Our purchasing office buys lifting gear for the yards of a national railway. Slingers now climb onto bridge parts, transformers and track panels to hook and unhook them, and we want an automatic crane hook that ends this.

1. Lift 50 t, with a factor of at least 4 against failure. Each hook is proof-loaded to 62.5 t before acceptance.
2. Pick up our lifting frames. Each has a horizontal pin 110 mm in diameter between two cheeks 130 mm apart. The cheeks reach up to 100 mm above the pin's axis and 120 mm to either side. Below the pin, 300 mm is free.
3. Engage by itself when lowered, with the crane up to 15 mm off centre.
4. Release by radio, but never on that command with more than 20 kg still hanging.
5. Hang on our crane hooks, which need an eye 180 mm wide and 180 mm high, of bar no thicker than 60 mm. Allow 20° of tilt either way.
6. Take no more than 700 mm of headroom, from the crane hook's bearing point to the underside of the frame's pin.
7. Weigh no more than 160 kg. The body must fit a rack bay 600 mm wide and 200 mm deep.
8. Stay shut if power fails. With the load landed, one person on the ground must be able to open it with a pole, pulling no more than 150 N.
9. Show its state to people on all four sides, and send the load's weight by radio.
10. Work outdoors in rain, with no cable to the crane, for 1,000 lifts between charges.
11. We tender for 100 hooks a year, at an aim of 15,000 US dollars each. Screws, seals and rolling bearings must be to published standards, so that spares can be tendered too.

Handsets and chargers are bought separately.

The designer's answer:

**What 50 t does to a swinging jaw**

The working load is 50,000 × 9.81 = 490.5 kN. It hangs on a pin between cheeks 130 mm apart, so the body has to stand between them. I make it 125 mm thick: two plates of 22.5 mm with 80 mm between them. That leaves 2.5 mm a side, so every screw head within the cheeks' reach is sunk. Only the lock's covers and the load pin's fittings stand out, and they sit higher up or further out.

The pin comes up into a slot 135 mm wide, and something must pass under it. The simplest answer is a jaw on one pivot that carries everything as a cantilever. With the pivot 150 mm from the slot's middle, that is about 74 kN·m at its root. Even a section 94 mm deep and 70 mm thick, less its chamfers, collapses at 151 kN·m, a factor of 2, and a drive would have to hold that moment. So I catch the jaw's nose with a lock on the other side of the slot. The lock pulls on a lever of 239.4 mm about the jaw's pivot: 490.5 × 150 / 239.4 = 307 kN. The jaw's pin keeps 217 kN. No motor sees the load.

Under the seat the jaw now bends with 307 kN × 101 mm = 31 kN·m. A jaw 50 mm thick throughout would have a plastic modulus of 106,800 mm³. At a yield of 1000 MPa that gives a factor of 3.4, which is too little. I swell it to 70 mm there: 151,300 mm³, and 4.9. This belly clears each plate by 5 mm. The nose stays at 50 mm, because the lock straddles it with arms 13 mm thick, and a nose of 70 would leave them 3 mm.

**Body and suspension**

A cast body would need a pattern and inspection of heavy sections for 100 pieces a year. Two flame-cut, milled plates on seven ties need neither. They are quenched and tempered plate, bought as S960QL; the parts list gives 42CrMo4 as the nearest steel. Jaw and lock are also flame cut from 42CrMo4 plate, milled, then hardened to 38 and 40 HRC. Forging dies would not pay at this volume and price.

A swivel head bolted on top would add to the headroom. Instead I lay a bought master link of 55 mm bar in the groove of a turned saddle, on a 60 mm pin let into the plates. The pin is also the load cell. It leaves 30.5 mm of plate above it, where I estimate 450 MPa at the bore. The link strikes a tie spacer at 22.7° of tilt either way.

**Closing without a slinger**

The frame's pin pushes up a trigger fixed to the jaw. At the slot's roof it may have turned the jaw no further than 75°, while the lock needs 88°. An over-centre gas spring could finish the stroke, but it would also hold the unlocked jaw shut. I use a small ball-screw actuator that can be driven backwards, so the free jaw falls open by its own weight. The shut jaw asks 18.3 N·m. On a lever of 53 mm that is about 350 N, against 500 N rated.

The lock must stay out of the jaw's way and then drop in. A pawl props it out, and the rising jaw trips the pawl at 91°. This takes 210 N more, so the actuator passes its rating for a moment, within its 750 N limit. Two springs then swing the lock in with 5.6 N·m against 2.4 N·m of its weight, so the pair is enough. One alone gives 2.8, which leaves 0.4 for friction and tilt; that has to be worked out, and stronger springs fitted if it is too little. A motor driving the lock both ways would leave it out when the battery dies. Here the gearmotor only draws it out, through a crank and a slotted link. The springs ask 1.7 N·m of the crank, and the motor is rated at 3.

**How it holds on to a load**

The jaw's notch is undercut by 15°, so the load draws the lock's foot home. To release, the actuator first lifts the jaw off the foot. At its current limit it can lift (750 × 0.0528 − 18.3) / (9.81 × 0.148) = 15 kg on the jaw.

For a flat battery there is a door with a keyhole in the left edge. A pole pulls it down, a second slotted link draws the lock, and a roller in the jaw's nose climbs a ramp on the foot and lifts the jaw over it. The pawl keeps the lock out, so one pull is enough.

**Power, leads and rain**

A removable pack of 10.8 V and 3.4 Ah goes in at the right edge behind a slide. Rain can enter the open top, so I seal each electric unit and not the body. Folded covers over both legs shed water onto a drained liner above the slot. The control board sits in a sealed box in the right leg, and all its leads plug in from outside. Three leads cross to the left leg over the liner. Only the actuator's lead moves. Lamp bars lie flush in both faces, and a lamp shines from each edge.

The sheet covers are laser-cut and folded, and the box, holders and clips are sintered nylon. None of them needs a mould.

**Building and servicing it**

The hook is built up on the rear plate: ties, drive, electrics, jaw, lock, springs, covers and link. The front plate is then lowered on, seven bolts close it, and the load pin goes in from the rear. The battery is last. The jaw's pin is greased from outside, through the rear plate.

**Check against the brief**

- 50 t at a factor of 4: to be tested. By the sums above, the jaw has 4.9 before it collapses. The lock's arms, at their pin holes, bear 307,000 / (2 × 13 × 49.5) = 239 MPa against a yield of 1100, or 4.6; with the pin against the far side of the slot it is 4.2. These are mean stresses: the holes' rims reach 630 MPa, so the lock's fatigue life must be calculated before release. The rest of the load path, above all the plates over the load pin and the lock's foot, is to be proved by breaking a first hook.
- Proof load of 62.5 t: to be tested on every hook.
- Frame: met. The body is 125 between cheeks of 130, and the swinging jaw needs about 230 mm below the pin.
- 15 mm off centre: met across the pin, which has 21 mm before it touches the jaw and 37 mm before the opposite leg. Met along the pin by its sizes, and to be tried: the plates' 7 mm chamfers alone would lead in from 9.5 mm only, and the brief asks for more than 15 − 2.5 = 12.5 mm of taper. So the outer faces of the leg tips taper by 14 mm along their soles, and lead in from 14 + 2.5 = 16.5 mm. That leaves 8.5 mm of plate at the sole. The wear pads behind start 10 mm above it, and their screws stay sunk.
- Release below 20 kg: not shown yet. The actuator lifts 15 kg by calculation, but the gearmotor can add to that by drawing the foot's ramp under the nose's roller. I must add up what both free at their current limits, lower the gearmotor's limit if that passes 20 kg, and test it.
- Crane eye: met, 200 mm wide and 215 mm high, of 55 mm bar. Tilt: met in the plane of the plates, 22.7°; across it, to be tested on your crane hooks.
- Headroom: met, 455 + 181 = 636 mm.
- Mass: met, 142 kg. Rack bay: met, 520 × 180 mm.
- Shut without power: met, by the springs. Pole: 120 N estimated, to be tested.
- State and weight: drawn, with lamps on four sides, the load pin and an antenna. Whether brief flashes show in sunlight, and how far the radio reaches, is to be tested.
- Rain: to be tested.
- 1,000 lifts: the pack holds 132 kJ. I estimate 70 J a lift if the lamps only flash briefly, which gives about 1,900; to be tested.
- Standard spares: met for screws, the nose's bearing and the jaw's O-rings; missed for the control box's gasket, which is cut to its own shape. A 2 mm cord would be a stock size outside ISO 3601, so the grooves in the jaw's bushes are cut for the standard's 1.78 mm cord. May the gasket be tendered by its drawing?
- Price: not costed; quotes for 100 hooks a year must show whether 15,000 US dollars can be kept. Cut plate, folded sheet and sintered nylon serve it.

Some weak spots remain. The lock's bronze bushes bear about 160 MPa, and 200 under the proof load. They turn only unloaded, but I still need the bronze's static limit, and a harder bronze if it is lower. The actuator works above its rating at each trip of the pawl, at 560 N against 500: its maker must confirm that duty, or a stronger one goes in. The pole has no force limit, so a hard pull could free a light load that still hangs; it is for landed loads only. That limit is missed: the door's slotted link must get a preloaded spring that stretches before the lock can be drawn with more than 20 kg on the jaw, and the door a fixed stop that ends the pull before the spring runs out. The spring's rate and its room beside the lock have to be worked out. The preload has to be found by test, and must still open the empty jaw. The hole for the encoder's lead leaves 1.75 mm of plate beside the lock's bore, so I put it above the bore, out of the line of pull.

I have yet to draw the sprung door link with the door's stop into the model that follows. I won't release the hook before both are in it, the sums still owed above are done, and the link and the leg tips are tried.

design.py (build123d, millimetres) builds the pieces and their assembly, and ends with product, the parts list, where each made piece names the folder of its shop programs. Its other words: bodies: what moves as one, the first standing still; joins: how the copies of a body hold; joints: a tree, each at 0 in the pose drawn; after: joints that move first; holds_by: the pair that keeps a setting, or hand, or load; stops: copies that meet at the end of a range; loops: pins that close a linkage; followers: pushed along until they touch; springs: their two ends; cables: drawn only; order: each copy with the way it comes from, and how far; show: about six seconds of the product at work; stands: false if it is held, hung or bolted down; mounted: what a wall, door or bench holds; comes_out: pulls right out; along: threaded on before the wire is fixed; yearly: how many are made in a year; spec: the ratings, loads, sizes and flows of such a product; drives: what moves each axis; tools: tool points with their payload. Part 1 of 4:

FILE: design.py
"""Automatic crane hook for 50 t: a jaw that closes by itself under the load's pin, and a lock that a radio command withdraws."""

import functools
import math

from build123d import *


# All places are given in the plane of the plates: X to the right and Y up from the middle of the slot's roof,
# Z from the middle plane toward the front. FACE stands that frame upright.
FACE = Pos(0, 0, 540) * Rot(90, 0, 0)
UPWARD = (Align.CENTER, Align.CENTER, Align.MIN)
DOWNWARD = (Align.CENTER, Align.CENTER, Align.MAX)


def swung(point, angle, about=(0, 0)):
    """A point of the plane, turned anticlockwise about another."""
    x, y = point[0] - about[0], point[1] - about[1]
    c, s = math.cos(math.radians(angle)), math.sin(math.radians(angle))
    return about[0] + c * x - s * y, about[1] + s * x + c * y


def along(point, length, angle):
    return swung((point[0] + length, point[1]), angle, point)


def bearing(start, end):
    return math.degrees(math.atan2(end[1] - start[1], end[0] - start[0]))


def local(point, origin, angle):
    """A place as a piece sees it that stands at origin, turned by angle."""
    return swung((point[0] - origin[0], point[1] - origin[1]), -angle)


def corner_angle(a, b, opposite):
    return math.degrees(math.acos((a * a + b * b - opposite * opposite) / (2 * a * b)))


# ---- Fits
RUN = 0.06  # play of a pin in a reamed or bored hole
PRESS = 0.06  # interference of a tie pin
PIN_PRESS = 0.03  # the same for pins of 8, which are also shut in by a head, a clip or the front plate
BUSH_PRESS = 0.09  # the same for a bush; its bore is turned as much too large, and closes to size as it is pressed in
SIDE_PLAY = 0.5
PRINT_PLAY = 0.3
LEAD = 0.5  # lead-in chamfer
PITCH = {4: 0.7, 5: 0.8, 6: 1.0, 8: 1.25, 10: 1.5, 16: 2.0}
CLEARANCE = {4: 4.5, 5: 5.5, 6: 6.6, 8: 9, 10: 11, 16: 17.5}
FINE_PITCH = 1.0  # M12 x 1

# ---- Side plates
BODY_W, BODY_T, PLATE_T, PLATE_CHAMFER = 520, 125, 22.5, 7
OUTER = BODY_T / 2
INNER = OUTER - PLATE_T
SLOT_W, SLOT_R, TOP_Y = 135, 32, 240
LEG_CORNER, LEG_SOLE, LEG_TAPER = (92, -312.5), -15, 25
SOLE_L, TIP_TAPER = 125, 14  # the outer faces taper toward the soles, and lead in between the cheeks from 16.5 off centre
HALF_OUTLINE = [  # x, y, corner radius
    (SLOT_W / 2, 0, SLOT_R), (SLOT_W / 2, -260.5, 8), (*LEG_CORNER, 8), (*along(LEG_CORNER, SOLE_L, LEG_SOLE), 24),
    (BODY_W / 2, -244, 25), (BODY_W / 2, 140, 8), (110, TOP_Y, 60)]

# ---- Ties between the plates
LINK_STOP_TIE, JAW_STOP_TIE, LOCK_STOP_TIE = (115, 85), (202.5, -294.5), (-208, -288)
TIES = [(-LINK_STOP_TIE[0], LINK_STOP_TIE[1]), LINK_STOP_TIE, (0, 40), (-224, -147.5), (172, -99.5), LOCK_STOP_TIE, JAW_STOP_TIE]
TIE_RECESS_D, TIE_RECESS, TIE_THREAD, TIE_BOLT_L = 35, 10, 16, 35
TIE_D, TIE_SEAT, TIE_TAP = 22, 5, 32
TIE_HEAD_D, TIE_HEAD_H = 28, 9
SPACER_D, SPACER_BORE = 28, 22.2

# ---- Top link, saddle and load pin
LINK_BAR, LINK_INSIDE, LINK_CROWN = 55, 200, 510
LOAD_PIN_AT, LOAD_PIN_HEAD_D = (0, 179.5), 80
LOAD_PIN_D = 60  # it leaves 30.5 of plate above it: 420 MPa at the top edge and 450 at the bore under the working load
SADDLE_BUSH_D, SADDLE_BUSH_L = 65, 70  # lined with PTFE, at 117 MPa: the saddle turns on the pin with a third of the friction that holds the pin in the plates
END_CAP_THREAD, END_CAP_PITCH, END_CAP_STUD, END_CAP_RELIEF_D, END_CAP_RELIEF = 20, 1.5, 14, 17.7, 3
SADDLE_ROOT, SADDLE_D, SADDLE_GROOVE = 52, 120, 28
LINK_LOW = LOAD_PIN_AT[1] - SADDLE_ROOT + LINK_INSIDE / 2
LINK_HIGH = LINK_CROWN - LINK_BAR - LINK_INSIDE / 2
ROCK = 90 - bearing(LOAD_PIN_AT, LINK_STOP_TIE) - corner_angle(
    LINK_LOW - LOAD_PIN_AT[1], math.dist(LOAD_PIN_AT, LINK_STOP_TIE), LINK_INSIDE / 2 + LINK_BAR + SPACER_D / 2)
OVERALL_T, LOAD_PIN_PROUD, CELL_HOUSING_D, CELL_LEAD_Z = 180.1, 13.5, 74, -86
CELL_END = OUTER + LOAD_PIN_PROUD - OVERALL_T
KEEPER_W, KEEPER_T, KEEPER_GAP, KEEPER_PITCH, KEEPER_THREAD, KEEPER_TAP = 95, 5, 4, 80, 8, 14
KEEPER_BORE, KEEPER_FLATS, KEEPER_PLAY = 54, 44, 0.5
KEEPER_SEAT = OUTER + KEEPER_T + KEEPER_PLAY
KEEPER_BOLTS = [(sx * KEEPER_PITCH / 2, LOAD_PIN_AT[1] + sy * KEEPER_PITCH / 2) for sy in (-1, 1) for sx in (-1, 1)]
KEEPER_HOLES = [(sx * KEEPER_PITCH / 2, KEEPER_PITCH / 2) for sx in (-1, 1)]
DUCT_W, DUCT_H, DUCT_END, DUCT_FOOT = 48, 41, 82, 14
# The load pin's lead lies in a groove of the rear plate, where the slack link cannot reach it
CELL_LEAD_AT, CELL_WAY_ANGLE, CELL_WAY_L, CELL_WAY_W, CELL_WAY_DEPTH = (0, 98), -36, 110, 6, 6
CELL_HOLE_AT, CELL_HOLE_D, CELL_SOCKET_Y = along(CELL_LEAD_AT, 3, CELL_WAY_ANGLE), 12, LOAD_PIN_AT[1] - CELL_HOUSING_D / 2 - 2

# ---- Jaw, as it hangs open
JAW_AT, JAW_T, JAW_HEAD_R = (150, -227.5), 50, 70
# The jaw swells under the seat, where it bends most. Its head fits between the trigger's arms, and its nose into the lock's window
BELLY_T = 70
HEAD_RAMP, NOSE_RAMP = (-303, 30, 15), (-432, 10, 60)  # y of the foot, slope, and radius of the blends
JAW_SEATED, SEAT_DEPTH = 88, 180.7
DISH_AT = (-97.5, -367)
DISH_R = swung(DISH_AT, -JAW_SEATED, JAW_AT)[1] + SEAT_DEPTH
JAW_BACK, JAW_FRONT, JAW_CHAMFER, DISH_CHAMFER = 192.5, 76, 4.5, 9
JAW_TIP, JAW_TIP_R, NOSE_R, NOSE_RISE = (JAW_FRONT, -548.8), 46, 11, 10
NOTCH_AT, NOTCH_R, NOTCH_SLOPE = (180, -467.5), 25, 30
NOSE_ROLLER_AT, NOSE_PIN_D, NOSE_ROLLER_D, NOSE_ROLLER_W = (167.5, -520), 12, 28, 8
NOSE_SLOT_W, NOSE_SLOT_D, NOSE_SLOT_ANGLE = 10.4, 80, -20  # the roller's shims slip in with play
NOSE_SLOT_AT = along(NOSE_ROLLER_AT, 24, NOSE_SLOT_ANGLE)
JAW_PIN_D, JAW_PIN_SEAT = 60, 17
NIPPLE_AT, NIPPLE_THREAD = (141, -218), 6
NIPPLE_L, NIPPLE_TAP, GREASE_WAY_D = 10, 12, 4  # the nipple also keeps the jaw pin from turning
JAW_BUSH_D, JAW_BUSH_L, JAW_FLANGE_D = 68, 24, 80
JAW_FLANGE_T = INNER - SIDE_PLAY - JAW_T / 2
WIPER_D, WIPER_CORD, WIPER_GROOVE_D, WIPER_GROOVE_W, WIPER_AT = 60.05, 1.78, 62.8, 2.4, 10  # a ring of ISO 3601
BLEED_D, BLEED_AT = 2, 5  # air and old grease leave through each flange, inside its wiper
STOP_AT, STOP_D, STOP_RECESS_D, STOP_RECESS, STOP_PROUD = (-89, -128), 20, 28.5, 6, 5
CIRCLIP_GROOVE, CIRCLIP_T, CIRCLIP_SLOT = 19, 1.2, 1.3  # DIN 471 for a shaft of 20
BUFFER_D, BUFFER_L, BUFFER_END, CIRCLIP_PLAY = 36, 19, 22, 0.5  # one on each side of the pawl
CIRCLIPS = [(OUTER - STOP_RECESS + CIRCLIP_PLAY, 1), (OUTER - STOP_RECESS, -1), (BUFFER_END, 1), (BUFFER_END, -1)]  # outside the plates, and beside the buffers
CIRCLIP_GROOVE_ZS = sorted(min(side * z, side * (z + CIRCLIP_SLOT)) for z, side in CIRCLIPS)
JAW_SWING = 180 - bearing(JAW_AT, STOP_AT) + math.degrees(
    math.acos((JAW_AT[0] - JAW_FRONT + BUFFER_D / 2) / math.dist(JAW_AT, STOP_AT)))

# ---- Trigger: X along its arms, from the roller
TRIGGER_AT, TRIGGER_TILT, TRIGGER_H = (-67, -271), -3.2, 26
TRIGGER_T, TRIGGER_L = 6, 243
HORN_R, HORN_X, HORN_Y = 72, 172, 68  # its rim is concentric with the jaw, so that the sensor reads it from 80 degrees on, loaded or not
TRIGGER_SCREWS, TRIGGER_THREAD, TRIGGER_TAP = [(176, 0), (228, 0), (165, 30)], 8, 16
CHEEK_L, CHEEK_T = 24, 2
ROLLER_D, AXLE_D = 35, 16

# ---- Closing actuator. The load's pin turns the trigger through 58 to 75 degrees, and the actuator lifts the jaw the rest of the way with 350 N.
# Its ball screw runs back under 60 N, so that the unlocked jaw falls open with or without power
STUD_REACH, STUD_ANGLE, ANCHOR_AT = 58, 62, (223.5, -5)
STUD_AT = along(JAW_AT, STUD_REACH, STUD_ANGLE)
RAM_TUBE_D, RAM_ROD_D, RAM_TUBE_END, RAM_ROD_L, RAM_EYE_D, RAM_EYE_T, RAM_NECK = 18, 8, 158, 130, 16, 8, 12
RAM_MOTOR_D, RAM_MOTOR_OFFSET, RAM_GEARS_END, RAM_MOTOR_END = 25, 22, 36, 92
RAM_Z = JAW_T / 2 + 1
RAM_AXIS_Z, RAM_ANGLE = RAM_Z + RAM_EYE_T / 2, bearing(ANCHOR_AT, STUD_AT)
RAM_STROKE = math.dist(ANCHOR_AT, swung(STUD_AT, -JAW_SWING, JAW_AT)) - math.dist(ANCHOR_AT, STUD_AT)
SMALL_PIN_D, SMALL_PIN_SEAT, ANCHOR_D, STUD_SEAT, STUD_HOLE = 8, 8, 12, 16, 18
CLIP_GROOVE, CLIP_T, CLIP_LAND = 6, 0.7, 1.5  # DIN 6799 size 6
CLIP_SLOT = CLIP_T + 0.1

# ---- Lock: a stirrup that straddles the jaw's nose. Its own Y runs up from the foot to the pivot.
# The working load pulls it with 307 kN: 200 MPa in the arms, at most 480 in foot and hub, 630 at the rims of the cross pins' holes
LOCK_AT, LOCK_SWING = (-179, 24), 17.5
FOOT_SHUT = swung(NOTCH_AT, -JAW_SEATED, JAW_AT)
FOOT_REACH = math.dist(LOCK_AT, FOOT_SHUT)
LOCK_SHUT = bearing(LOCK_AT, FOOT_SHUT) + 90
LOCK_OPEN = LOCK_SHUT - LOCK_SWING
LOCK_W, LOCK_HUB_R, LOCK_NECK_R, LOCK_LEFT = 78.5, 44, 60, -29
SHUT_PLAY, HEEL_PLAY = 0.3, 1  # to its two stops: the notch seats the lock, and the crank cannot jam it
LOCK_RIGHT = local(STOP_AT, LOCK_AT, LOCK_SHUT)[0] - STOP_D / 2 - SHUT_PLAY
HEEL = local(LOCK_STOP_TIE, LOCK_AT, LOCK_OPEN)
# The foot's crown fills the notch, whose wall is undercut by 15 degrees, so that the load or the bare jaw's weight pulls the lock home.
# When the lock is drawn by hand, the nose roller runs up the ramp and lifts the jaw over the crown
FOOT_R, FOOT_FLANK, FOOT_CORNER_R, FOOT_DEPTH, RAMP_ANGLE = NOTCH_R - 0.2, 15, 6, 28, 19
FOOT_LEFT, FOOT_RIGHT, SOLE_RIGHT = -32, 24, 16
WINDOW_W, WINDOW_TOP, WINDOW_BOTTOM, WINDOW_R, FOOT_FILLET = 52.5, -40, 30 - FOOT_REACH, 10.5, 5
LOCK_PIN_D, LOCK_PIN_L, LOCK_FLAT, LOCK_FLAT_W, SET_THREAD, SET_Y = 45, 124, 18, 12, 8, -8
CROSS_PIN_D, CROSS_PIN_L, DRIVE_PIN, SPRING_PIN = 10, 75, (0, -100), (0, -150)
MAGNET_D, MAGNET_T, MAGNET_POCKET_D, MAGNET_SEAT = 6, 3, 6.1, 1.5  # the encoder's magnet stands half out of the steel


def on_lock(point, angle=LOCK_OPEN):
    return swung((LOCK_AT[0] + point[0], LOCK_AT[1] + point[1]), angle, LOCK_AT)


# ---- Pawl on the stop pin: it props the withdrawn lock by its spring pin, until the shutting jaw lifts its heel at 91 degrees.
# At a friction of 0.3 that asks 11 N m of the jaw, and 210 N more of the actuator
PAWL_T, PAWL_HUB_R, PAWL_PLAY, PAWL_STEP, PAWL_UNDERCUT, PAWL_HEEL, PAWL_HEEL_R, PAWL_SWING = 5, 13.5, 1, 9, 4, (-46, -21), 8, 12

# ---- Round covers over the lock's bushes
CAP_D, CAP_T, CAP_BEVEL, CAP_FIELD_D, CAP_FIELD, CAP_PITCH, CAP_THREAD = 75, 4, (4.5, 2), 46, 0.5, 40, 4
CAP_SCREWS = [(sx * CAP_PITCH / 2, sy * CAP_PITCH / 2) for sx in (-1, 1) for sy in (-1, 1)]
CAP_MARK_D, CAP_MARK_DEPTH, CAP_MARKS = 2.5, 2.5, [(0, side * 35.2) for side in (1, -1)]
LOCK_FLANGE_T = 7
LOCK_BUSH_D, LOCK_BUSH_L, CAP_SPIGOT, CAP_SPIGOT_D, CAP_TAP = 56, PLATE_T + 0.4, 2, LOCK_PIN_D - 0.1, 8.5
ENCODER_D, ENCODER_WAY_R, ENCODER_WAY_D, ENCODER_WAY_DEPTH, ENCODER_WAY_L = 30, 33, 6.5, 4.5, 48  # the way passes the lead with its plug
ENCODER_WAY_ANGLE = 90  # the hole lies above the bush, clear of the bore's flanks, which carry the lock's pull
ENCODER_WAY_W, BUSH_WAY_FROM, BUSH_WAY_DEPTH = 6, 18, 5.5

# ---- Drive: sealed worm gearmotor, crank and slotted link
MOTOR_AT, MOTOR_FACE, MOTOR_PLATE_T = (-97, -42), -5, 4
GEARBOX_W, GEARBOX_L, GEARBOX_T, GEARBOX_END, MOTOR_D, MOTOR_L = 40, 58, 32, 20, 31, 57
SHAFT_D, SHAFT_L, SHAFT_FLAT, MOTOR_BOSS_D = 8, 20, 3, 12
MOTOR_SCREWS = [(x, y) for x in (-14, 14) for y in (-12, 30)]
PILLARS, PILLAR_D, PILLAR_THREAD, PILLAR_STUD, PILLAR_TAP = [(-125, 20), (-72, 32), (-86, -76)], 10, 5, 9, 11
PILLAR_L, PILLAR_GROOVE_D, PILLAR_GROOVE_W, PILLAR_FLATS = INNER + MOTOR_FACE, 6, 3, 8
PILLAR_RELIEF_D, PILLAR_RELIEF, PILLAR_TOP_TAP = 3.8, 2, 8
CRANK_Z, CRANK_T, CRANK_R, CRANK_HUB_R, CRANK_END_R, CRANK_SET_THREAD = 1.5, 8, 24, 13, 8, 5
CRANK_SINK, CRANK_PIN_HEAD_D = 1.5, 10  # the pin's head is sunk, and passes over the gearmotor's screws
LINK_T, LINK_EYE_R, LINK_SLOT_R, LINK_PLAY = 3, 7.5, 9, 0.2
DRIVE_LINK_Z = CRANK_Z + CRANK_T + LINK_PLAY
CRANK_OPEN = bearing(MOTOR_AT, on_lock(DRIVE_PIN))
CRANK_PIN_AT = along(MOTOR_AT, CRANK_R, CRANK_OPEN)
DRIVE_LINK_L, DRIVE_SLOT_L = math.dist(CRANK_PIN_AT, on_lock(DRIVE_PIN)), 33
CRANK_SWING = bearing(MOTOR_AT, on_lock(DRIVE_PIN, LOCK_SHUT)) - CRANK_OPEN + corner_angle(
    CRANK_R, math.dist(MOTOR_AT, on_lock(DRIVE_PIN, LOCK_SHUT)), DRIVE_LINK_L)
# The head of a screw in the motor plate stops the crank both ways: its flank at dead centre, and its tail just beyond the shut lock
CRANK_STOP_THREAD, CRANK_STOP_D, CRANK_STOP_ALONG, CRANK_TAIL_W, CRANK_OVERRUN = 5, 8.5, 22, 8, 3
CRANK_LEAN = math.degrees(math.acos((CRANK_HUB_R - CRANK_END_R) / CRANK_R))
CRANK_STOP_AT = swung((CRANK_HUB_R + CRANK_STOP_D / 2, CRANK_STOP_ALONG), CRANK_OPEN - CRANK_LEAN)  # from the gearmotor's shaft
# Two springs put the lock in with 5.6 N m against 2.4 of its weight, so that either keeps it in alone. Each pulls with 52 to 81 N: 870 MPa in its hooks, 43% of the wire's strength
LOCK_SPRING_D, LOCK_SPRING_WIRE, LOCK_SPRING_COILS, LOCK_SPRING_FREE, LOCK_SPRING_HOOK, LOCK_SPRING_Z = 12, 1.8, 55, 121, 200, 19.5
PILLAR_GROOVE_Z = INNER - LOCK_SPRING_Z - PILLAR_GROOVE_W / 2
LOCK_SPRING_ANGLE = bearing(PILLARS[0], on_lock(SPRING_PIN))
LOCK_SPRING_FROM = along(PILLARS[0], -PILLAR_GROOVE_D / 2 - LOCK_SPRING_WIRE, LOCK_SPRING_ANGLE)  # their hooks lie in grooves of the pillars and the spring pin
LOCK_SPRING_TO = along(on_lock(SPRING_PIN), PILLAR_GROOVE_D / 2 + LOCK_SPRING_WIRE, LOCK_SPRING_ANGLE)
LOCK_SPRING_L = math.dist(LOCK_SPRING_FROM, LOCK_SPRING_TO)

# ---- Folded covers: each follows a middle line, and has tabs with clinch nuts under the plates' screws
SHEET, BEND_R = 2, 2
MID_R = BEND_R + SHEET / 2
COVER_HALF, TAB_W, TAB_REACH, RELIEF_W = INNER - 0.5, 18, 12, 2
TAB_ROOT = INNER - BEND_R - SHEET
RELIEF_END = TAB_ROOT - SHEET
COVER_THREAD, COVER_RECESS_D, COVER_RECESS, CLINCH_HOLE = 6, 12, 3.5, {5: 6.4, 6: 8.7}
LEFT_SCREWS = [(-245, 59), (-245, -186), (-211, -313)]
RIGHT_SCREWS = [(233, 59), (233, -186), (221, -269)]
LINER_SCREWS = [(-83, -105), (113.5, -144.5)]
SHOULDER_SCREW = (147, 90)
SHOULDER_SCREWS = [SHOULDER_SCREW, (-SHOULDER_SCREW[0], SHOULDER_SCREW[1])]
COVER_SCREWS = {1: [*LEFT_SCREWS, *RIGHT_SCREWS, *LINER_SCREWS, *SHOULDER_SCREWS], -1: [*LEFT_SCREWS, *RIGHT_SCREWS[1:], *LINER_SCREWS, *SHOULDER_SCREWS]}
# Two short screws plug blind threads of the rear plate; at the second, the battery leaves the cover no room for a tab
SPARE_SCREWS, SPARE_TAP, VENTS = [(-130, -55), RIGHT_SCREWS[0]], 12, [((-164, 79), 4), ((233, -75), 6)]
COVER_TOP, LAP_X, LAP_HALF, LAP_THREAD = 137, 228, 9, 5
LEFT_X, RIGHT_X = LEFT_SCREWS[0][0] - TAB_REACH, RIGHT_SCREWS[0][0] + TAB_REACH
LINER_ROOF, LINER_RIGHT = 16, 134
DRAIN_XS, DRAIN_SIZE = (-30, 30), (5, 24)  # in the liner's roof
RATING_PLATE_Y, RATING_PLATE_SIZE = 76, (38, 42, 1)


def edge_line(x, screw, beyond):
    """An edge cover runs along the top, down the edge at x, and in with the leg's taper, beyond its last screw."""
    side = math.copysign(1, x)
    foot = along(screw, TAB_REACH, 90 - side * (90 + LEG_TAPER))
    knee = (x, foot[1] + abs(x - foot[0]) / math.tan(math.radians(LEG_TAPER)))
    return [(side * (LAP_X - LAP_HALF), COVER_TOP), (x, COVER_TOP), knee, along(foot, beyond, -90 - side * LEG_TAPER)]


def both_sides(screws):
    return [(screw, side) for screw in screws for side in (1, -1)]


LEFT_LINE, RIGHT_LINE = edge_line(LEFT_X, LEFT_SCREWS[2], TAB_W / 2), edge_line(RIGHT_X, RIGHT_SCREWS[2], 52)
LEFT_TABS = both_sides(LEFT_SCREWS)
RIGHT_TABS = [(RIGHT_SCREWS[0], 1), *both_sides(RIGHT_SCREWS[1:])]
SHOULDER_X, SHOULDER_Y = SHOULDER_SCREW[0] - TAB_REACH, COVER_TOP - SHEET
# The shoulder covers run on under the ties, roof the works of both legs, and shed the rain on the liner
SHOULDER_LINE = [(LAP_X + LAP_HALF, SHOULDER_Y), (169, SHOULDER_Y), (SHOULDER_X, 112), (SHOULDER_X, 69), (62, 60)]
SHOULDER_TABS = both_sides([SHOULDER_SCREW])
LINER_LEFT = LINER_SCREWS[0][0] + TAB_REACH
LINER_LINE = [(LINER_LEFT, LINER_SCREWS[0][1] - TAB_W / 2), (LINER_LEFT, LINER_ROOF),
              (LINER_RIGHT, LINER_ROOF), (LINER_RIGHT, LINER_SCREWS[1][1] - TAB_W / 2)]
LINER_TABS = both_sides(LINER_SCREWS)

# ---- Override door in the left edge
DOOR_AT, DOOR_W, DOOR_TOP, DOOR_BOTTOM, DOOR_GAP, DOOR_SILL = (-243, -124), 62, 23, -134, 1, -138
KEYHOLE_Y, KEYHOLE_D, KEYHOLE_END, KEYHOLE_W, DOOR_NOTCH, DOOR_NOTCH_W = -39, 32, -93, 10, -114, 8
# The rod starts 18 degrees off dead centre: a pole in the slot's end needs 120 N straight down to break the magnet's hold, and 90 N from there on
DOOR_ROD_AT, DOOR_EAR_R, DOOR_SWING, PULL_LINK_Z = (-217.5, -101.5), 8, 67, 4
DOOR_EAR_TOP = DOOR_ROD_AT[1] + DOOR_EAR_R
DOOR_RIB_H, DOOR_RIB_TOP = 11, -18  # the ears run on as ribs past the keyhole
PULL_LINK_ANGLE = bearing(DOOR_ROD_AT, on_lock(DRIVE_PIN))
PULL_SLOT_FROM = math.dist(DOOR_ROD_AT, on_lock(DRIVE_PIN)) - 2
PULL_SLOT_TO = math.dist(swung(DOOR_ROD_AT, DOOR_SWING, DOOR_AT), on_lock(DRIVE_PIN))
ROD_CLIPS = [SHEET - DOOR_W / 2 + LINK_PLAY, PULL_LINK_Z - LINK_PLAY - CLIP_SLOT,
             PULL_LINK_Z + LINK_T + LINK_PLAY, DOOR_W / 2 - SHEET - LINK_PLAY - CLIP_SLOT]
DOOR_ROD_L, HINGE_ROD_L, HINGE_SPACER_D, HINGE_SPACER_L = DOOR_W, 110, 14, 8.5
CATCH_SIZE, CATCH_Y, CATCH_MAGNET_D, CATCH_MAGNET_Z = (16, 38, 25), 5, 10, 17
CATCH_AT = (LEFT_X + SHEET / 2 + CATCH_SIZE[0] / 2, CATCH_Y)
CATCH_SCREWS = [(CATCH_AT[0], CATCH_Y + dy) for dy in (-12, 12)]
SMALL_THREAD, SMALL_TAP, FOOT_T = 4, 10, 4

# ---- Wear pads, let into the inner faces of the leg tips
LEFT_PAD_SCREWS, LEFT_PAD_THREAD, LEFT_PAD_RECESS = [(-151.5, -307.5), (-117.5, -298.5)], 8, (15, 5)
RIGHT_PAD_SCREWS, RIGHT_PAD_THREAD, RIGHT_PAD_RECESS = [(110, -290.5), (154, -302.5)], 10, (26, 6)
PAD_T, PAD_L, PAD_LOW, PAD_H, PAD_R, PAD_PLAY, PAD_RUN_OUT = 10, 74, 10, 42, 11, 0.3, 48  # low and high are above the sole

# ---- Lamp bars: X from the outer screw to the inner one
LAMP_AT, LAMP_SLOPE, LAMP_PITCH, LAMP_W = (236, 105), 33.7, 157, 14
LAMP_H, LAMP_TAB_T, LAMP_FROM, LAMP_TO, LAMP_BEVEL, LAMP_PLAY, LAMP_TAP = 7, 3, 28.5, 140, 1.5, 0.2, 9
STRIP_L, STRIP_W, STRIP_DEPTH, STRIP_PLUG_X, STRIP_HOLE_D, STRIP_R = 104, 10, 11.5, 39, 10, 3.5
STRIP_X = (LAMP_FROM + LAMP_TO) / 2
LAMP_PLACES = [((-LAMP_AT[0], LAMP_AT[1]), LAMP_SLOPE), (LAMP_AT, 180 - LAMP_SLOPE)]
BOARD_T = 1.6

# ---- Edge lamps
LENS_Y, LENS_SIZE, LENS_R, LENS_PROUD, LENS_SCREW_Y, LENS_SCREW_PITCH = 120, (35, 14), 2, 1, 104, 64
LENS_RIM, LENS_RIM_T, EDGE_BOARD_SIZE, EDGE_BOARD_DEPTH, EDGE_PLUG_PITCH = 2.5, 1.5, (35, 15), 5.6, 9
LAMP_HOLDER_SIZE, LAMP_HOLDER_Y, INSERT_D, INSERT_L = (74, 33, 9), 115.5, 5, 6

# ---- Buttons, sensor and laser
BUTTON_AT, BUTTON_D, BUTTON_THREAD, BUTTON_RECESS_D, BUTTON_RECESS, BUTTON_L = (192.5, 5), 35, 30, 42, 7, 26
BUTTON_HOLE_D = BUTTON_THREAD + 0.5
EDGE_BUTTON_YS, EDGE_BUTTON_Z, EDGE_BUTTON_D = (87, 63.5), 17, 22
EDGE_BUTTON_THREAD, EDGE_BUTTON_FLAT, EDGE_BUTTON_L, EDGE_NUT_FLATS = 16, 7, 16, 19  # the flat keeps it from turning with its nut
SENSOR_GAP, SENSOR_Z, SENSOR_L, SENSOR_D, THIN_NUT_H = 2, -28, 40, 12, 6  # above the jaw's pivot
SENSOR_AT, SENSOR_HOLDER_Y = along(JAW_AT, HORN_R + SENSOR_GAP, 90), -134
SENSOR_SCREWS = [(SENSOR_AT[0] + dx, SENSOR_HOLDER_Y) for dx in (22, 38)]
LASER_HEAD_D, LASER_HEAD_H, LASER_L = 16, 8, 11
ANTENNA_Y, ANTENNA_Z, ANTENNA_SIZE = 18, 15.5, (27, 60, 3)
ANTENNA_LEAD_Y, ANTENNA_HOLE_D = 12, 11  # it sits on the outside of the right cover, and its plug passes the hole

# ---- Battery, pushed in at the right edge behind a slide
BAY_Y, BAY_Z, SLIDE_Y, SLIDE_TRAVEL, GRIP_Y, GRIP_W = (-87, 87), (-36.5, -11), (-80, 29), 7, (-16, 11), 5
PACK_SIZE, PACK_Y, PACK_Z = (85, 59, 22), 54.5, -22.4
BAY_FACE = RIGHT_X - SHEET / 2
HOLDER_BACK, HOLDER_TOP, HOLDER_WALL, CONTACT_SIZE = 143, -7, 3, (8, 28, 10)
SLIDE_T, SLIDE_WING, SLIDE_LUG_Y, SLIDE_LUG_H = 3, 2, -22, 4
PACK_NOSE = BAY_FACE - SLIDE_T - PRINT_PLAY - PACK_SIZE[0]  # the ejector keeps the pack against the slide
# With the slide down, the ejector pushes the pack off its contacts with 27 N, until it stands 19 out of the cover
EJECTOR_D, EJECTOR_WIRE, EJECTOR_L, EJECTOR_FREE, EJECTOR_COILS, EJECTOR_Y = 10, 1, 16, 41, 11, PACK_Y + 22
SLIDE_SPRING_D, SLIDE_SPRING_WIRE, SLIDE_SPRING_L, SLIDE_SPRING_FREE, SLIDE_SPRING_COILS = 6, 0.6, 22, 30, 12
SLIDE_SPRING_X, BAY_MID = BAY_FACE - SLIDE_T - 4, sum(BAY_Z) / 2
HOLDER_SCREWS = [(136, 34), (190, 95)]

# ---- Control box
BOX_AT, BOX_SIZE, BOX_WALL, BOX_R, LID_T, MEMBRANE_T, BEAD_H = (177, -32), (78, 102, 24), 3, 6, 4, 2, 0.45
BOX_CORNER_R, BOX_BOSS_D, BEAD_FROM, BEAD_TO, GROMMET_SQUEEZE = 6.5, 8, 0.6, 1.8, 0.1
BOX_SCREWS = [(sx * (BOX_SIZE[0] / 2 - BOX_R), sy * (BOX_SIZE[1] / 2 - BOX_R)) for sx in (-1, 1) for sy in (-1, 1)]
BOARD_SIZE, BOARD_Z, BOARD_HOLE_D, BOARD_PILOT_D = (70, 76), 13, 3.2, 2.3
BOARD_SCREWS = [(x, y) for x in (-30.5, 30.5) for y in (-33.5, 33.5)]
SOCKET_D, SOCKET_THREAD, SOCKET_THREAD_L, PLUG_L, SOCKET_PITCH, FIRST_SOCKET = 10, 8, 7, 28, 14, (-26, 18)
SOCKET_H = BOX_SIZE[2] + MEMBRANE_T + LID_T - BOARD_Z - BOARD_T  # they stand on the board, and reach through membrane and lid
LEADS = {  # the diameter of each, in the order of the sockets: four rows of three
    "battery": 4, "laser": 2.5, "face button": 2.5, "encoder": 2, "right lamps": 3, "sleep button": 2.5,
    "left lamps": 3, "motor": 4, "laser button": 2.5, "load cell": 3.5, "sensor": 3.5, "actuator": 4}
SOCKETS = {name: (FIRST_SOCKET[0] + k % 3 * SOCKET_PITCH, FIRST_SOCKET[1] - k // 3 * SOCKET_PITCH) for k, name in enumerate(LEADS)}
COAX_AT, COAX_D, COAX_THREAD, COAX_PITCH, COAX_PLUG_L, COAX_LEAD_D = (2, 31), 8, 6.35, 0.706, 18, 2  # SMA, 1/4-36
COAX_PINS = [((0, 0), 1.5), *[((x, y), 1.7) for x in (-2.54, 2.54) for y in (-2.54, 2.54)]]
LID_HOLES = [*[(place, SOCKET_D) for place in SOCKETS.values()], (COAX_AT, COAX_D)]
LOOM_Y, LOOM_Z, LOOM_CLIP_XS, LOOM_CLIP_SIZE = 21.5, {"encoder": 25, "left lamps": 29.5, "motor": 35}, (-45, 70), (10, 8.5, 39)
LOOM_CLIP_FROM, LOOM_SCREW_Z = 13, 18


# ================================================================ shapes that several pieces share

def rounded(corners):
    """A polygon of (x, y, radius) corners."""
    with BuildSketch() as sketch:
        Polygon(*[corner[:2] for corner in corners], align=None)
        for x, y, radius in corners:
            if radius:
                fillet(sketch.vertices().sort_by_distance((x, y, 0))[0], radius)
    face = sketch.face()
    return face if face.normal_at().Z > 0 else -face


def half_section(corners):
    """The half section of a round piece about Z, from (diameter, z, chamfer) corners."""
    with BuildSketch() as sketch:
        Polygon(*[(d / 2, z) for d, z, _ in corners], align=None)
        for d, z, size in corners:
            if size:
                chamfer(sketch.vertices().sort_by_distance((d / 2, z, 0))[0], size)
    return Plane.XZ * sketch.face()


def tap_drill_depth(thread, depth):
    return depth + 2 * PITCH[thread]


def tapped_hole(thread, depth):
    """A blind thread at the active locations, with its tap drill below it."""
    Hole(thread / 2, depth)
    Hole((thread - PITCH[thread]) / 2, tap_drill_depth(thread, depth))


def lead_in(d, size=LEAD, from_below=False):
    """Chamfers the mouth of a hole at the active locations."""
    radii = (d / 2 + size, d / 2) if from_below else (d / 2, d / 2 + size)
    Cone(*radii, size, align=UPWARD if from_below else DOWNWARD, mode=Mode.SUBTRACT)


def groove(d, z, width):
    """An outside groove about Z, from z upward."""
    revolve(half_section([(d, z, 0), (2 * d, z, 0), (2 * d, z + width, 0), (d, z + width, 0)]), mode=Mode.SUBTRACT)


def plain_pin(d, length, lead=LEAD):
    return half_section([(0, 0, 0), (d, 0, lead), (d, length, lead), (0, length, 0)])


def sleeve(bore, d, length, lead=LEAD):
    return half_section([(bore, 0, lead), (d, 0, lead), (d, length, lead), (bore, length, lead)])


def block(xs, ys, zs, mode=Mode.ADD):
    """A box between two values on each axis."""
    with Locations((sum(xs) / 2, sum(ys) / 2, sum(zs) / 2)):
        Box(abs(xs[1] - xs[0]), abs(ys[1] - ys[0]), abs(zs[1] - zs[0]), mode=mode)


def edge_plane(x, y=0):
    """A plane across an edge of the hook: its own X runs toward the rear, its Y up, its Z to the right."""
    return Plane((x, y, 0), x_dir=(0, 0, -1), z_dir=(1, 0, 0))


# ================================================================ body

def plate_outline():
    return rounded(HALF_OUTLINE + [(-x, y, r) for x, y, r in reversed(HALF_OUTLINE)])


def pad_field(inset=0):
    """The rebate in the tip of the right leg; it runs out through the flare, and leaves the tapered sole whole."""
    flare, low = -PAD_RUN_OUT, PAD_LOW + inset
    field = rounded([(flare, low, 0), (PAD_L - inset, low, PAD_R - inset), (PAD_L - inset, PAD_H - inset, PAD_R - inset), (flare, PAD_H - inset, 0)])
    return Pos(LEG_CORNER) * Rot(0, 0, LEG_SOLE) * field


def tip_wedge(leg):
    """The section of what the taper takes off the right leg's tip (1) or the left one's (-1), halfway along the sole."""
    wedge = Plane.YZ * rounded([(-2, PLATE_T - TIP_TAPER - 2, 0), (TIP_TAPER + 2, PLATE_T + 2, 0), (-2, PLATE_T + 2, 0)])
    return Pos(leg * LEG_CORNER[0], LEG_CORNER[1]) * Rot(0, 0, leg * LEG_SOLE) * Pos(leg * SOLE_L / 2, 0) * wedge


def seen(side, points, z=0):
    """Places as a plate has them: the rear one (side -1) is drawn as it looks from behind."""
    return [(side * x, y, z) for x, y in points]


def rear_small_taps():
    return [*CATCH_SCREWS, *HOLDER_SCREWS, *SENSOR_SCREWS, *[(BOX_AT[0] + x, BOX_AT[1] + y) for x, y in BOX_SCREWS]]


def encoder_way():
    hole = along(LOCK_AT, ENCODER_WAY_R, ENCODER_WAY_ANGLE)
    return hole, along(hole, ENCODER_WAY_L, 0)


def cell_way():
    return CELL_HOLE_AT, along(CELL_LEAD_AT, CELL_WAY_L, CELL_WAY_ANGLE)


def cable_way(ends, width, depth):
    """A groove in the inner face of the active plate."""
    start, end = map(Vector, ends)
    with BuildSketch() as way:
        SlotCenterPoint((start + end) / 2, end, width)
    extrude(way.sketch, depth, mode=Mode.SUBTRACT)


def sunk_screws(side):
    """Places, thread, and diameter and depth of the recess."""
    return [(COVER_SCREWS[side], COVER_THREAD, (COVER_RECESS_D, COVER_RECESS)),
            (LEFT_PAD_SCREWS, LEFT_PAD_THREAD, LEFT_PAD_RECESS), (RIGHT_PAD_SCREWS, RIGHT_PAD_THREAD, RIGHT_PAD_RECESS)]


def lamp_pockets():
    """Of the bar, which lies flush, and of the strip under it."""
    with BuildSketch() as bar, Locations((LAMP_PITCH / 2, 0)):
        SlotCenterToCenter(LAMP_PITCH, LAMP_W + 2 * LAMP_PLAY)
    with BuildSketch() as strip, Locations((STRIP_X, 0)):
        RectangleRounded(STRIP_L + 4, STRIP_W + 1.5, STRIP_R + 1)
    return bar.sketch, strip.sketch


PLATE_BORES = [(LOAD_PIN_AT, LOAD_PIN_D), (LOCK_AT, LOCK_BUSH_D)]


def side_plate(side):
    """The inner face lies on z = 0."""
    with BuildPart() as plate:
        extrude(plate_outline(), PLATE_T)
        chamfer(plate.edges().group_by(Axis.Z)[-1], PLATE_CHAMFER)
        # Ties: the pins are pressed into the rear plate and pilot the front one
        with Locations(*seen(side, TIES, PLATE_T)):
            CounterBoreHole((CLEARANCE[TIE_THREAD] if side > 0 else TIE_D) / 2, TIE_RECESS_D / 2, TIE_RECESS)
        if side > 0:
            with Locations(*seen(side, TIES)):
                Hole(TIE_D / 2, TIE_SEAT)
                lead_in(TIE_D, from_below=True)
        # Bores of the three axes, and seats of the small pins
        for place, d, depth in (*[(*bore, None) for bore in PLATE_BORES], (JAW_AT, JAW_PIN_D, JAW_PIN_SEAT), (STOP_AT, STOP_D, None),
                                (ANCHOR_AT, SMALL_PIN_D, SMALL_PIN_SEAT), (DOOR_AT, SMALL_PIN_D, SMALL_PIN_SEAT if side > 0 else None)):
            with Locations(*seen(side, [place])):
                Hole(d / 2, depth)
                lead_in(d, from_below=True)
        for place, d in PLATE_BORES:
            with Locations(*seen(side, [place], PLATE_T)):
                lead_in(d)
        with Locations(*seen(side, [STOP_AT], PLATE_T)):
            Hole(STOP_RECESS_D / 2, STOP_RECESS)
        with Locations(*seen(side, KEEPER_BOLTS, PLATE_T)):
            tapped_hole(KEEPER_THREAD, KEEPER_TAP)
        # Sunk screws of the covers and the wear pads
        for screws, thread, (d, depth) in sunk_screws(side):
            with Locations(*seen(side, screws, PLATE_T)):
                CounterBoreHole(CLEARANCE[thread] / 2, d / 2, depth)
        for field in (pad_field(), pad_field().mirror(Plane.YZ)):
            extrude(field, PAD_T, dir=(0, 0, 1), mode=Mode.SUBTRACT)
        for leg in (1, -1):
            extrude(tip_wedge(leg), SOLE_L, both=True, mode=Mode.SUBTRACT)
        # Lamps
        for place, angle in LAMP_PLACES:
            lamp = Plane(Pos(*place, PLATE_T) * Rot(0, 0, angle))
            for pocket, depth in zip(lamp_pockets(), (LAMP_H, STRIP_DEPTH)):
                extrude(lamp * pocket, -depth, mode=Mode.SUBTRACT)
            with Locations(lamp):
                with Locations((STRIP_PLUG_X, 0)):
                    Hole(STRIP_HOLE_D / 2)
                with Locations((0, 0, -LAMP_H), (LAMP_PITCH, 0, -LAMP_H)):
                    tapped_hole(SMALL_THREAD, LAMP_TAP)
        if side > 0:
            with Locations((*BUTTON_AT, PLATE_T)):
                CounterBoreHole(BUTTON_HOLE_D / 2, BUTTON_RECESS_D / 2, BUTTON_RECESS)
            # The encoder's lead goes through the plate, and out from under the lock's hub
            with Locations(encoder_way()[0]):
                Hole(ENCODER_WAY_D / 2)
            cable_way(encoder_way(), ENCODER_WAY_W, ENCODER_WAY_DEPTH)
        else:
            with Locations(*seen(side, [NIPPLE_AT], PLATE_T)):
                CounterBoreHole(CLEARANCE[NIPPLE_THREAD] / 2, COVER_RECESS_D / 2, COVER_RECESS)
            with Locations(*seen(side, SPARE_SCREWS, PLATE_T)):
                Hole(COVER_RECESS_D / 2, COVER_RECESS)
                with Locations((0, 0, -COVER_RECESS)):
                    tapped_hole(COVER_THREAD, SPARE_TAP)
            for place, d in VENTS:
                with Locations(*seen(side, [place])):
                    Hole(d / 2)
            # The rear plate carries the drive and the electrics
            with Locations(*seen(side, [CELL_HOLE_AT])):
                Hole(CELL_HOLE_D / 2)
            cable_way(seen(side, cell_way()), CELL_WAY_W, CELL_WAY_DEPTH)
            with Locations(*seen(side, PILLARS)):
                tapped_hole(PILLAR_THREAD, PILLAR_TAP)
            with Locations(*seen(side, rear_small_taps())):
                tapped_hole(SMALL_THREAD, SMALL_TAP)
    return plate.part


def make_front_plate():
    return side_plate(1)


def make_rear_plate():
    return side_plate(-1)


TIE_GRIP = PLATE_T - TIE_RECESS
TIE_L = TIE_GRIP + 2 * INNER + TIE_SEAT - SIDE_PLAY


def make_tie_pin():
    """The head bears on z = 0."""
    with BuildPart() as pin:
        revolve(half_section([(0, -TIE_HEAD_H, 0), (TIE_HEAD_D, -TIE_HEAD_H, 1.5), (TIE_HEAD_D, 0, 0), (TIE_D + PRESS, 0, 0),
                              (TIE_D + PRESS, TIE_GRIP - 1, 0), (TIE_D - 0.1, TIE_GRIP, 0), (TIE_D - 0.1, TIE_L, LEAD), (0, TIE_L, 0)]))
        with Locations((0, 0, TIE_L)):
            tapped_hole(TIE_THREAD, TIE_TAP)
    return pin.part


def make_spacer():
    with BuildPart() as spacer:
        revolve(sleeve(SPACER_BORE, SPACER_D, 2 * INNER))
    return spacer.part

def wear_pad(screws, thread):
    """Drawn for the right leg; turned over, it fits the left one."""
    with BuildPart() as pad:
        with BuildSketch():
            add(plate_outline())
            add(pad_field(PAD_PLAY), mode=Mode.INTERSECT)
        extrude(amount=PAD_T)
        with Locations(*[(abs(x), y) for x, y in screws]):
            Hole(thread / 2)
    return pad.part


def make_left_pad():
    return wear_pad(LEFT_PAD_SCREWS, LEFT_PAD_THREAD)


def make_right_pad():
    return wear_pad(RIGHT_PAD_SCREWS, RIGHT_PAD_THREAD)


def make_stop_pin():
    half = OUTER - STOP_RECESS + STOP_PROUD
    with BuildPart() as pin:
        revolve(Pos(0, 0, -half) * plain_pin(STOP_D - RUN, 2 * half, 1))
        for z in CIRCLIP_GROOVE_ZS:
            groove(CIRCLIP_GROOVE, z, CIRCLIP_SLOT)
    return pin.part


# ================================================================ suspension

def make_top_link():
    """A forged master link; the origin is the centre of its lower bow."""
    with BuildSketch() as oval, Locations((0, (LINK_HIGH - LINK_LOW) / 2)):
        SlotCenterToCenter(LINK_HIGH - LINK_LOW, LINK_INSIDE + LINK_BAR, rotation=90)
    path = oval.wire()
    with BuildPart() as link:
        with BuildSketch(Plane(path @ 0, x_dir=(0, 0, 1), z_dir=path % 0)):
            Circle(LINK_BAR / 2)
        sweep(path=path)
    return link.part


SADDLE_W = 2 * (INNER - SIDE_PLAY)


def make_saddle():
    with BuildPart() as saddle:
        revolve(sleeve(SADDLE_BUSH_D, SADDLE_D, SADDLE_W, 1))
        with Locations((0, 0, SADDLE_W / 2)):
            Torus(SADDLE_ROOT + SADDLE_GROOVE, SADDLE_GROOVE, mode=Mode.SUBTRACT)
    return saddle.part


def keeper_seat(play=0):
    """The root of the load pin's grooves: its flats keep the gauges upright."""
    with BuildSketch() as seat:
        Circle(KEEPER_BORE / 2 - play)
        Rectangle(KEEPER_BORE, KEEPER_FLATS - 2 * play, mode=Mode.INTERSECT)
    return seat.sketch


def make_load_pin():
    """It goes in from the rear, so that its housing and socket pass no bore."""
    with BuildPart() as pin:
        revolve(Pos(0, 0, KEEPER_PLAY / 2 - OUTER) * plain_pin(LOAD_PIN_D - RUN, BODY_T - KEEPER_PLAY, 1))
        extrude(keeper_seat(0.2), KEEPER_SEAT, both=True)
        revolve(half_section([(0, CELL_END, 0), (CELL_HOUSING_D, CELL_END, 1), (CELL_HOUSING_D, -KEEPER_SEAT, 0), (0, -KEEPER_SEAT, 0)]))
        with Locations(Pos(0, 0, CELL_LEAD_Z) * level_plane(0, CELL_SOCKET_Y - LOAD_PIN_AT[1]).location):
            Cylinder(SOCKET_D / 2, CELL_HOUSING_D / 2, align=UPWARD)
            Cylinder(SOCKET_THREAD / 2, SOCKET_THREAD_L, align=DOWNWARD)
        with Locations((0, 0, KEEPER_SEAT)):
            Hole(END_CAP_THREAD / 2, END_CAP_STUD + 2 * END_CAP_PITCH)
    return pin.part


def make_end_cap():
    """Screwed into the front end of the load pin, on which it bears at z = 0."""
    top = OUTER + LOAD_PIN_PROUD - KEEPER_SEAT
    with BuildPart() as cap:
        revolve(half_section([(0, -END_CAP_STUD, 0), (END_CAP_THREAD, -END_CAP_STUD, 1), (END_CAP_THREAD, 0, 0), (LOAD_PIN_HEAD_D, 0, 0), (LOAD_PIN_HEAD_D, top, 3.5), (0, top, 0)]))
        groove(END_CAP_RELIEF_D, -END_CAP_RELIEF, END_CAP_RELIEF)
    return cap.part


def make_keeper():
    with BuildPart() as keeper:
        with BuildSketch():
            add(rounded([(-KEEPER_W / 2, KEEPER_GAP / 2, 0), (KEEPER_W / 2, KEEPER_GAP / 2, 0), (KEEPER_W / 2, KEEPER_W / 2, 1), (-KEEPER_W / 2, KEEPER_W / 2, 1)]))
            add(keeper_seat(), mode=Mode.SUBTRACT)
        extrude(amount=KEEPER_T)
        with Locations(*KEEPER_HOLES):
            Hole(CLEARANCE[KEEPER_THREAD] / 2)
    return keeper.part


# ================================================================ jaw and trigger

def on_jaw(point):
    return local(point, JAW_AT, 0)


def on_trigger(point):
    return swung((TRIGGER_AT[0] + point[0], TRIGGER_AT[1] + point[1]), TRIGGER_TILT, TRIGGER_AT)


def jaw_outline():
    """About the pivot."""
    notch_top = NOTCH_AT[1] + NOTCH_R
    notch_corner = (NOTCH_AT[0] - NOTCH_R / math.tan(math.radians((90 - NOTCH_SLOPE) / 2)), notch_top)
    nose = Axis((*notch_corner, 0), (*along((0, 0), 1, NOTCH_SLOPE - 90), 0)).intersect(Axis((*JAW_TIP, 0), (*along((0, 0), 1, NOSE_RISE), 0)))
    throat, stop_x, stop_y = JAW_AT[0] - JAW_HEAD_R, JAW_STOP_TIE[0] - SPACER_D / 2, JAW_STOP_TIE[1]
    with BuildSketch() as outline:
        add(rounded([(throat, JAW_AT[1], 0), (throat, -300, 0), (JAW_FRONT, -400, 0), (*JAW_TIP, JAW_TIP_R), (nose.X, nose.Y, NOSE_R),
                     (*notch_corner, NOTCH_R), (JAW_BACK, notch_top, 0), (JAW_BACK, stop_y - 28, 30), (stop_x, stop_y - 8, 30), (stop_x, JAW_AT[1], 0)]))
        with Locations(JAW_AT):
            Circle(JAW_HEAD_R)
        with Locations(DISH_AT):
            Circle(DISH_R, mode=Mode.SUBTRACT)
        for near, radius in (((throat, -285), 30), ((JAW_FRONT, -457), 50), ((stop_x, -286), 15)):
            fillet(outline.vertices().sort_by_distance((*near, 0))[0], radius)
    return Pos(-JAW_AT[0], -JAW_AT[1]) * outline.face()


def jaw_flank():
    """The jaw's front face from head to nose, as (y from the pivot, z, radius) corners."""
    low, high = JAW_T / 2, BELLY_T / 2
    head, nose = [[(y - JAW_AT[1], low, radius), (y - JAW_AT[1] + toward * (high - low) / math.tan(math.radians(slope)), high, radius)]
                  for (y, slope, radius), toward in ((HEAD_RAMP, -1), (NOSE_RAMP, 1))]
    return [(2 * JAW_HEAD_R, low, 0), *head, *reversed(nose), (JAW_TIP[1] - JAW_AT[1] - JAW_HEAD_R, low, 0)]


def rims(part, wire):
    """The edges in which a wall that stands on the wire meets the jaw's two faces."""
    return part.edges().filter_by(lambda edge: abs(edge.center().Z) > JAW_T / 4 and wire.distance_to((edge.center().X, edge.center().Y, 0)) < 0.01)


def make_jaw():
    top, outline, flank = JAW_T / 2, jaw_outline(), jaw_flank()
    edge_view = Plane.YZ * rounded(flank + [(y, -z, radius) for y, z, radius in reversed(flank)])
    with BuildPart() as seat:  # it has a wider chamfer
        extrude(edge_view, 2 * JAW_HEAD_R, both=True)
        with BuildSketch() as dish, Locations(on_jaw(DISH_AT)):
            Circle(DISH_R)
        extrude(amount=BELLY_T, both=True, mode=Mode.SUBTRACT)
        chamfer(rims(seat, dish.wire()), DISH_CHAMFER)
    with BuildPart() as jaw:
        extrude(outline, BELLY_T, both=True)
        extrude(edge_view, 2 * JAW_HEAD_R, both=True, mode=Mode.INTERSECT)
        chamfer(rims(jaw, outline.outer_wire()), JAW_CHAMFER)
        add(seat.part, mode=Mode.INTERSECT)
        with Locations(*[(*on_jaw(on_trigger(screw)), side * top) for side in (1, -1) for screw in TRIGGER_SCREWS]):
            tapped_hole(TRIGGER_THREAD, TRIGGER_TAP)
        for place, d in ((JAW_AT, JAW_BUSH_D), (NOSE_ROLLER_AT, NOSE_PIN_D)):
            with Locations((*on_jaw(place), top)):
                Hole(d / 2)
                lead_in(d)
            with Locations((*on_jaw(place), -top)):
                lead_in(d, from_below=True)
        with Locations((*on_jaw(STUD_AT), top)):
            Hole(SMALL_PIN_D / 2, STUD_HOLE)
            lead_in(SMALL_PIN_D)
        with Locations(on_jaw(NOSE_SLOT_AT)):
            Cylinder(NOSE_SLOT_D / 2, NOSE_SLOT_W, mode=Mode.SUBTRACT)
    return jaw.part


JAW_PIN_L = 2 * (INNER + JAW_PIN_SEAT) - SIDE_PLAY


def make_jaw_pin():
    """Grease goes in at its rear end on z = 0, and comes out between the two bushes."""
    nipple, middle = on_jaw(NIPPLE_AT), INNER + JAW_PIN_SEAT
    with BuildPart() as pin:
        revolve(plain_pin(JAW_PIN_D - RUN, JAW_PIN_L, 1.5))
        with Locations(nipple):
            Hole(NIPPLE_THREAD / 2, NIPPLE_TAP)
            Hole((NIPPLE_THREAD - PITCH[NIPPLE_THREAD]) / 2, middle + GREASE_WAY_D + 1)
        with Locations(Plane((*nipple, middle), z_dir=(*nipple, 0))):
            Cylinder(GREASE_WAY_D / 2, JAW_PIN_D / 2, align=UPWARD, mode=Mode.SUBTRACT)
    return pin.part


def make_jaw_bush():
    """The flange bears on the jaw at z = 0, takes its side thrust and carries the wiper."""
    bore, seat = JAW_PIN_D + BUSH_PRESS, JAW_BUSH_D + BUSH_PRESS
    low, high = WIPER_AT - WIPER_GROOVE_W / 2, WIPER_AT + WIPER_GROOVE_W / 2
    with BuildPart() as bush:
        revolve(half_section([(bore, -JAW_BUSH_L, LEAD), (seat, -JAW_BUSH_L, LEAD), (seat, 0, 0), (JAW_FLANGE_D, 0, 0),
                              (JAW_FLANGE_D, JAW_FLANGE_T, LEAD), (bore, JAW_FLANGE_T, LEAD)]))
        revolve(half_section([(0, low, 0), (WIPER_GROOVE_D, low, 0), (WIPER_GROOVE_D, high, 0), (0, high, 0)]), mode=Mode.SUBTRACT)
        with Locations(Plane((0, 0, BLEED_AT), z_dir=(0, -1, 0))):
            Cylinder(BLEED_D / 2, JAW_FLANGE_D, align=UPWARD, mode=Mode.SUBTRACT)
    return bush.part


def make_trigger_arm():
    half, pivot = TRIGGER_H / 2, local(JAW_AT, TRIGGER_AT, TRIGGER_TILT)
    with BuildSketch() as horn:
        add(rounded([(0, 0, 0), (HORN_X + 26, 0, 0), (HORN_X + 26, half - 3, 0), (HORN_X + 2, half + 14, 30), (HORN_X, HORN_Y, 6), (0, HORN_Y, 0)]))
        with Locations(pivot):
            Circle(HORN_R, mode=Mode.INTERSECT)
    with BuildPart() as arm:
        with BuildSketch() as outline:
            add(rounded([(-CHEEK_L / 2, -half, 4), (TRIGGER_L, -half, 8), (TRIGGER_L, half - 3, 4), (HORN_X, half - 3, 0), (HORN_X, half, 0), (-CHEEK_L / 2, half, 4)]))
            add(horn.sketch)
            for near, radius in (((HORN_X - 16, half), 10), ((HORN_X - 29, HORN_Y), 3), ((HORN_X + 26, half - 3), 30)):
                fillet(outline.vertices().sort_by_distance((*near, 0))[0], radius)
            with Locations((0, 0), *TRIGGER_SCREWS):
                Circle(CLEARANCE[TRIGGER_THREAD] / 2, mode=Mode.SUBTRACT)
        extrude(amount=TRIGGER_T)
    return arm.part


def make_roller_cheek():
    with BuildPart() as cheek:
        with BuildSketch():
            RectangleRounded(CHEEK_L, TRIGGER_H, 1)
            Circle(CLEARANCE[TRIGGER_THREAD] / 2, mode=Mode.SUBTRACT)
        extrude(amount=CHEEK_T)
    return cheek.part


def make_roller_axle():
    with BuildPart() as axle:
        revolve(plain_pin(AXLE_D - RUN, JAW_T))
        with Locations((0, 0, 0), (0, 0, JAW_T)):
            tapped_hole(TRIGGER_THREAD, TRIGGER_TAP)
    return axle.part


ROLLER_L = JAW_T - SIDE_PLAY


def make_trigger_roller():
    with BuildPart() as roller:
        revolve(sleeve(AXLE_D, ROLLER_D, ROLLER_L, 1))
    return roller.part


STUD_CLIP = RAM_Z + RAM_EYE_T + LINK_PLAY - JAW_T / 2


def make_actuator_stud():
    """Pressed into the jaw up to its collar, which bears on z = 0."""
    collar, top = RAM_Z - JAW_T / 2, STUD_CLIP + CLIP_SLOT + CLIP_LAND
    with BuildPart() as stud:
        revolve(half_section([(0, -STUD_SEAT, 0), (SMALL_PIN_D + PIN_PRESS, -STUD_SEAT, LEAD), (SMALL_PIN_D + PIN_PRESS, 0, 0), (ANCHOR_D, 0, 0),
                              (ANCHOR_D, collar, 0), (SMALL_PIN_D - RUN, collar, 0), (SMALL_PIN_D - RUN, top, LEAD), (0, top, 0)]))
        groove(CLIP_GROOVE, STUD_CLIP, CLIP_SLOT)
    return stud.part


ANCHOR_CLIP = INNER + RAM_Z + RAM_EYE_T + LINK_PLAY


def make_actuator_anchor():
    """Its shoulder stands on the rear plate at z = 0."""
    d, low, step, top = SMALL_PIN_D - RUN, 1 - SMALL_PIN_SEAT, INNER + RAM_Z, 2 * INNER + SMALL_PIN_SEAT - 0.3
    with BuildPart() as anchor:
        revolve(half_section([(0, low, 0), (d, low, LEAD), (d, 0, 0), (ANCHOR_D, 0, 0), (ANCHOR_D, step, 0), (d, step, 0), (d, top, LEAD), (0, top, 0)]))
        groove(CLIP_GROOVE, ANCHOR_CLIP, CLIP_SLOT)
    return anchor.part


def ram_part(d, reach):
    """Adds an eye about Z, and the tube or the rod along X."""
    Cylinder(RAM_EYE_D / 2, RAM_EYE_T)
    block((0, RAM_NECK + 1), (-3, 3), (-3, 3))
    with BuildSketch(Plane.YZ.offset(RAM_NECK)) as section:
        Circle(d / 2)
    extrude(section.sketch, reach - RAM_NECK)
    Cylinder(SMALL_PIN_D / 2, RAM_EYE_T, mode=Mode.SUBTRACT)


def make_actuator():
    """Its motor lies behind the tube."""
    with BuildPart() as actuator:
        ram_part(RAM_TUBE_D, RAM_TUBE_END)
        block((RAM_NECK, RAM_GEARS_END), (-RAM_TUBE_D / 2, RAM_TUBE_D / 2), (-RAM_MOTOR_OFFSET, 0))
        with BuildSketch(Plane.YZ.offset(RAM_NECK)), Locations((0, -RAM_MOTOR_OFFSET)):
            Circle(RAM_MOTOR_D / 2)
        extrude(amount=RAM_MOTOR_END - RAM_NECK)
        with Locations(Plane.YZ.offset(RAM_TUBE_END)):
            Hole((RAM_ROD_D + RUN) / 2, RAM_TUBE_END - RAM_GEARS_END)
    return actuator.part


def make_actuator_rod():
    with BuildPart() as rod:
        ram_part(RAM_ROD_D, RAM_ROD_L)
    return rod.part


# ================================================================ lock and its drive

def lock_outline():
    """Of the arms; the heel's cut-out lets the open lock pass over its tie."""
    clear = SPACER_D / 2 + HEEL_PLAY
    heel_x, heel_y, sole = HEEL[0] + clear, HEEL[1] + clear + 0.5, -FOOT_REACH - FOOT_DEPTH
    with BuildSketch() as outline:
        add(rounded([(LOCK_LEFT, 0, 0), (LOCK_LEFT, -200, 100), (FOOT_LEFT, -260, 100), (FOOT_LEFT, heel_y, 2), (heel_x, heel_y, SPACER_D / 2), (heel_x, sole, 6),
                     (SOLE_RIGHT, sole, 8), (FOOT_RIGHT, 10 - FOOT_REACH, 60), (LOCK_RIGHT, 45 - FOOT_REACH, 100), (LOCK_RIGHT, 0, 0)]))
        Circle(LOCK_HUB_R)
        fillet([outline.vertices().sort_by_distance((x, -32, 0))[0] for x in (LOCK_LEFT, LOCK_RIGHT)], LOCK_NECK_R)
    return outline.face()
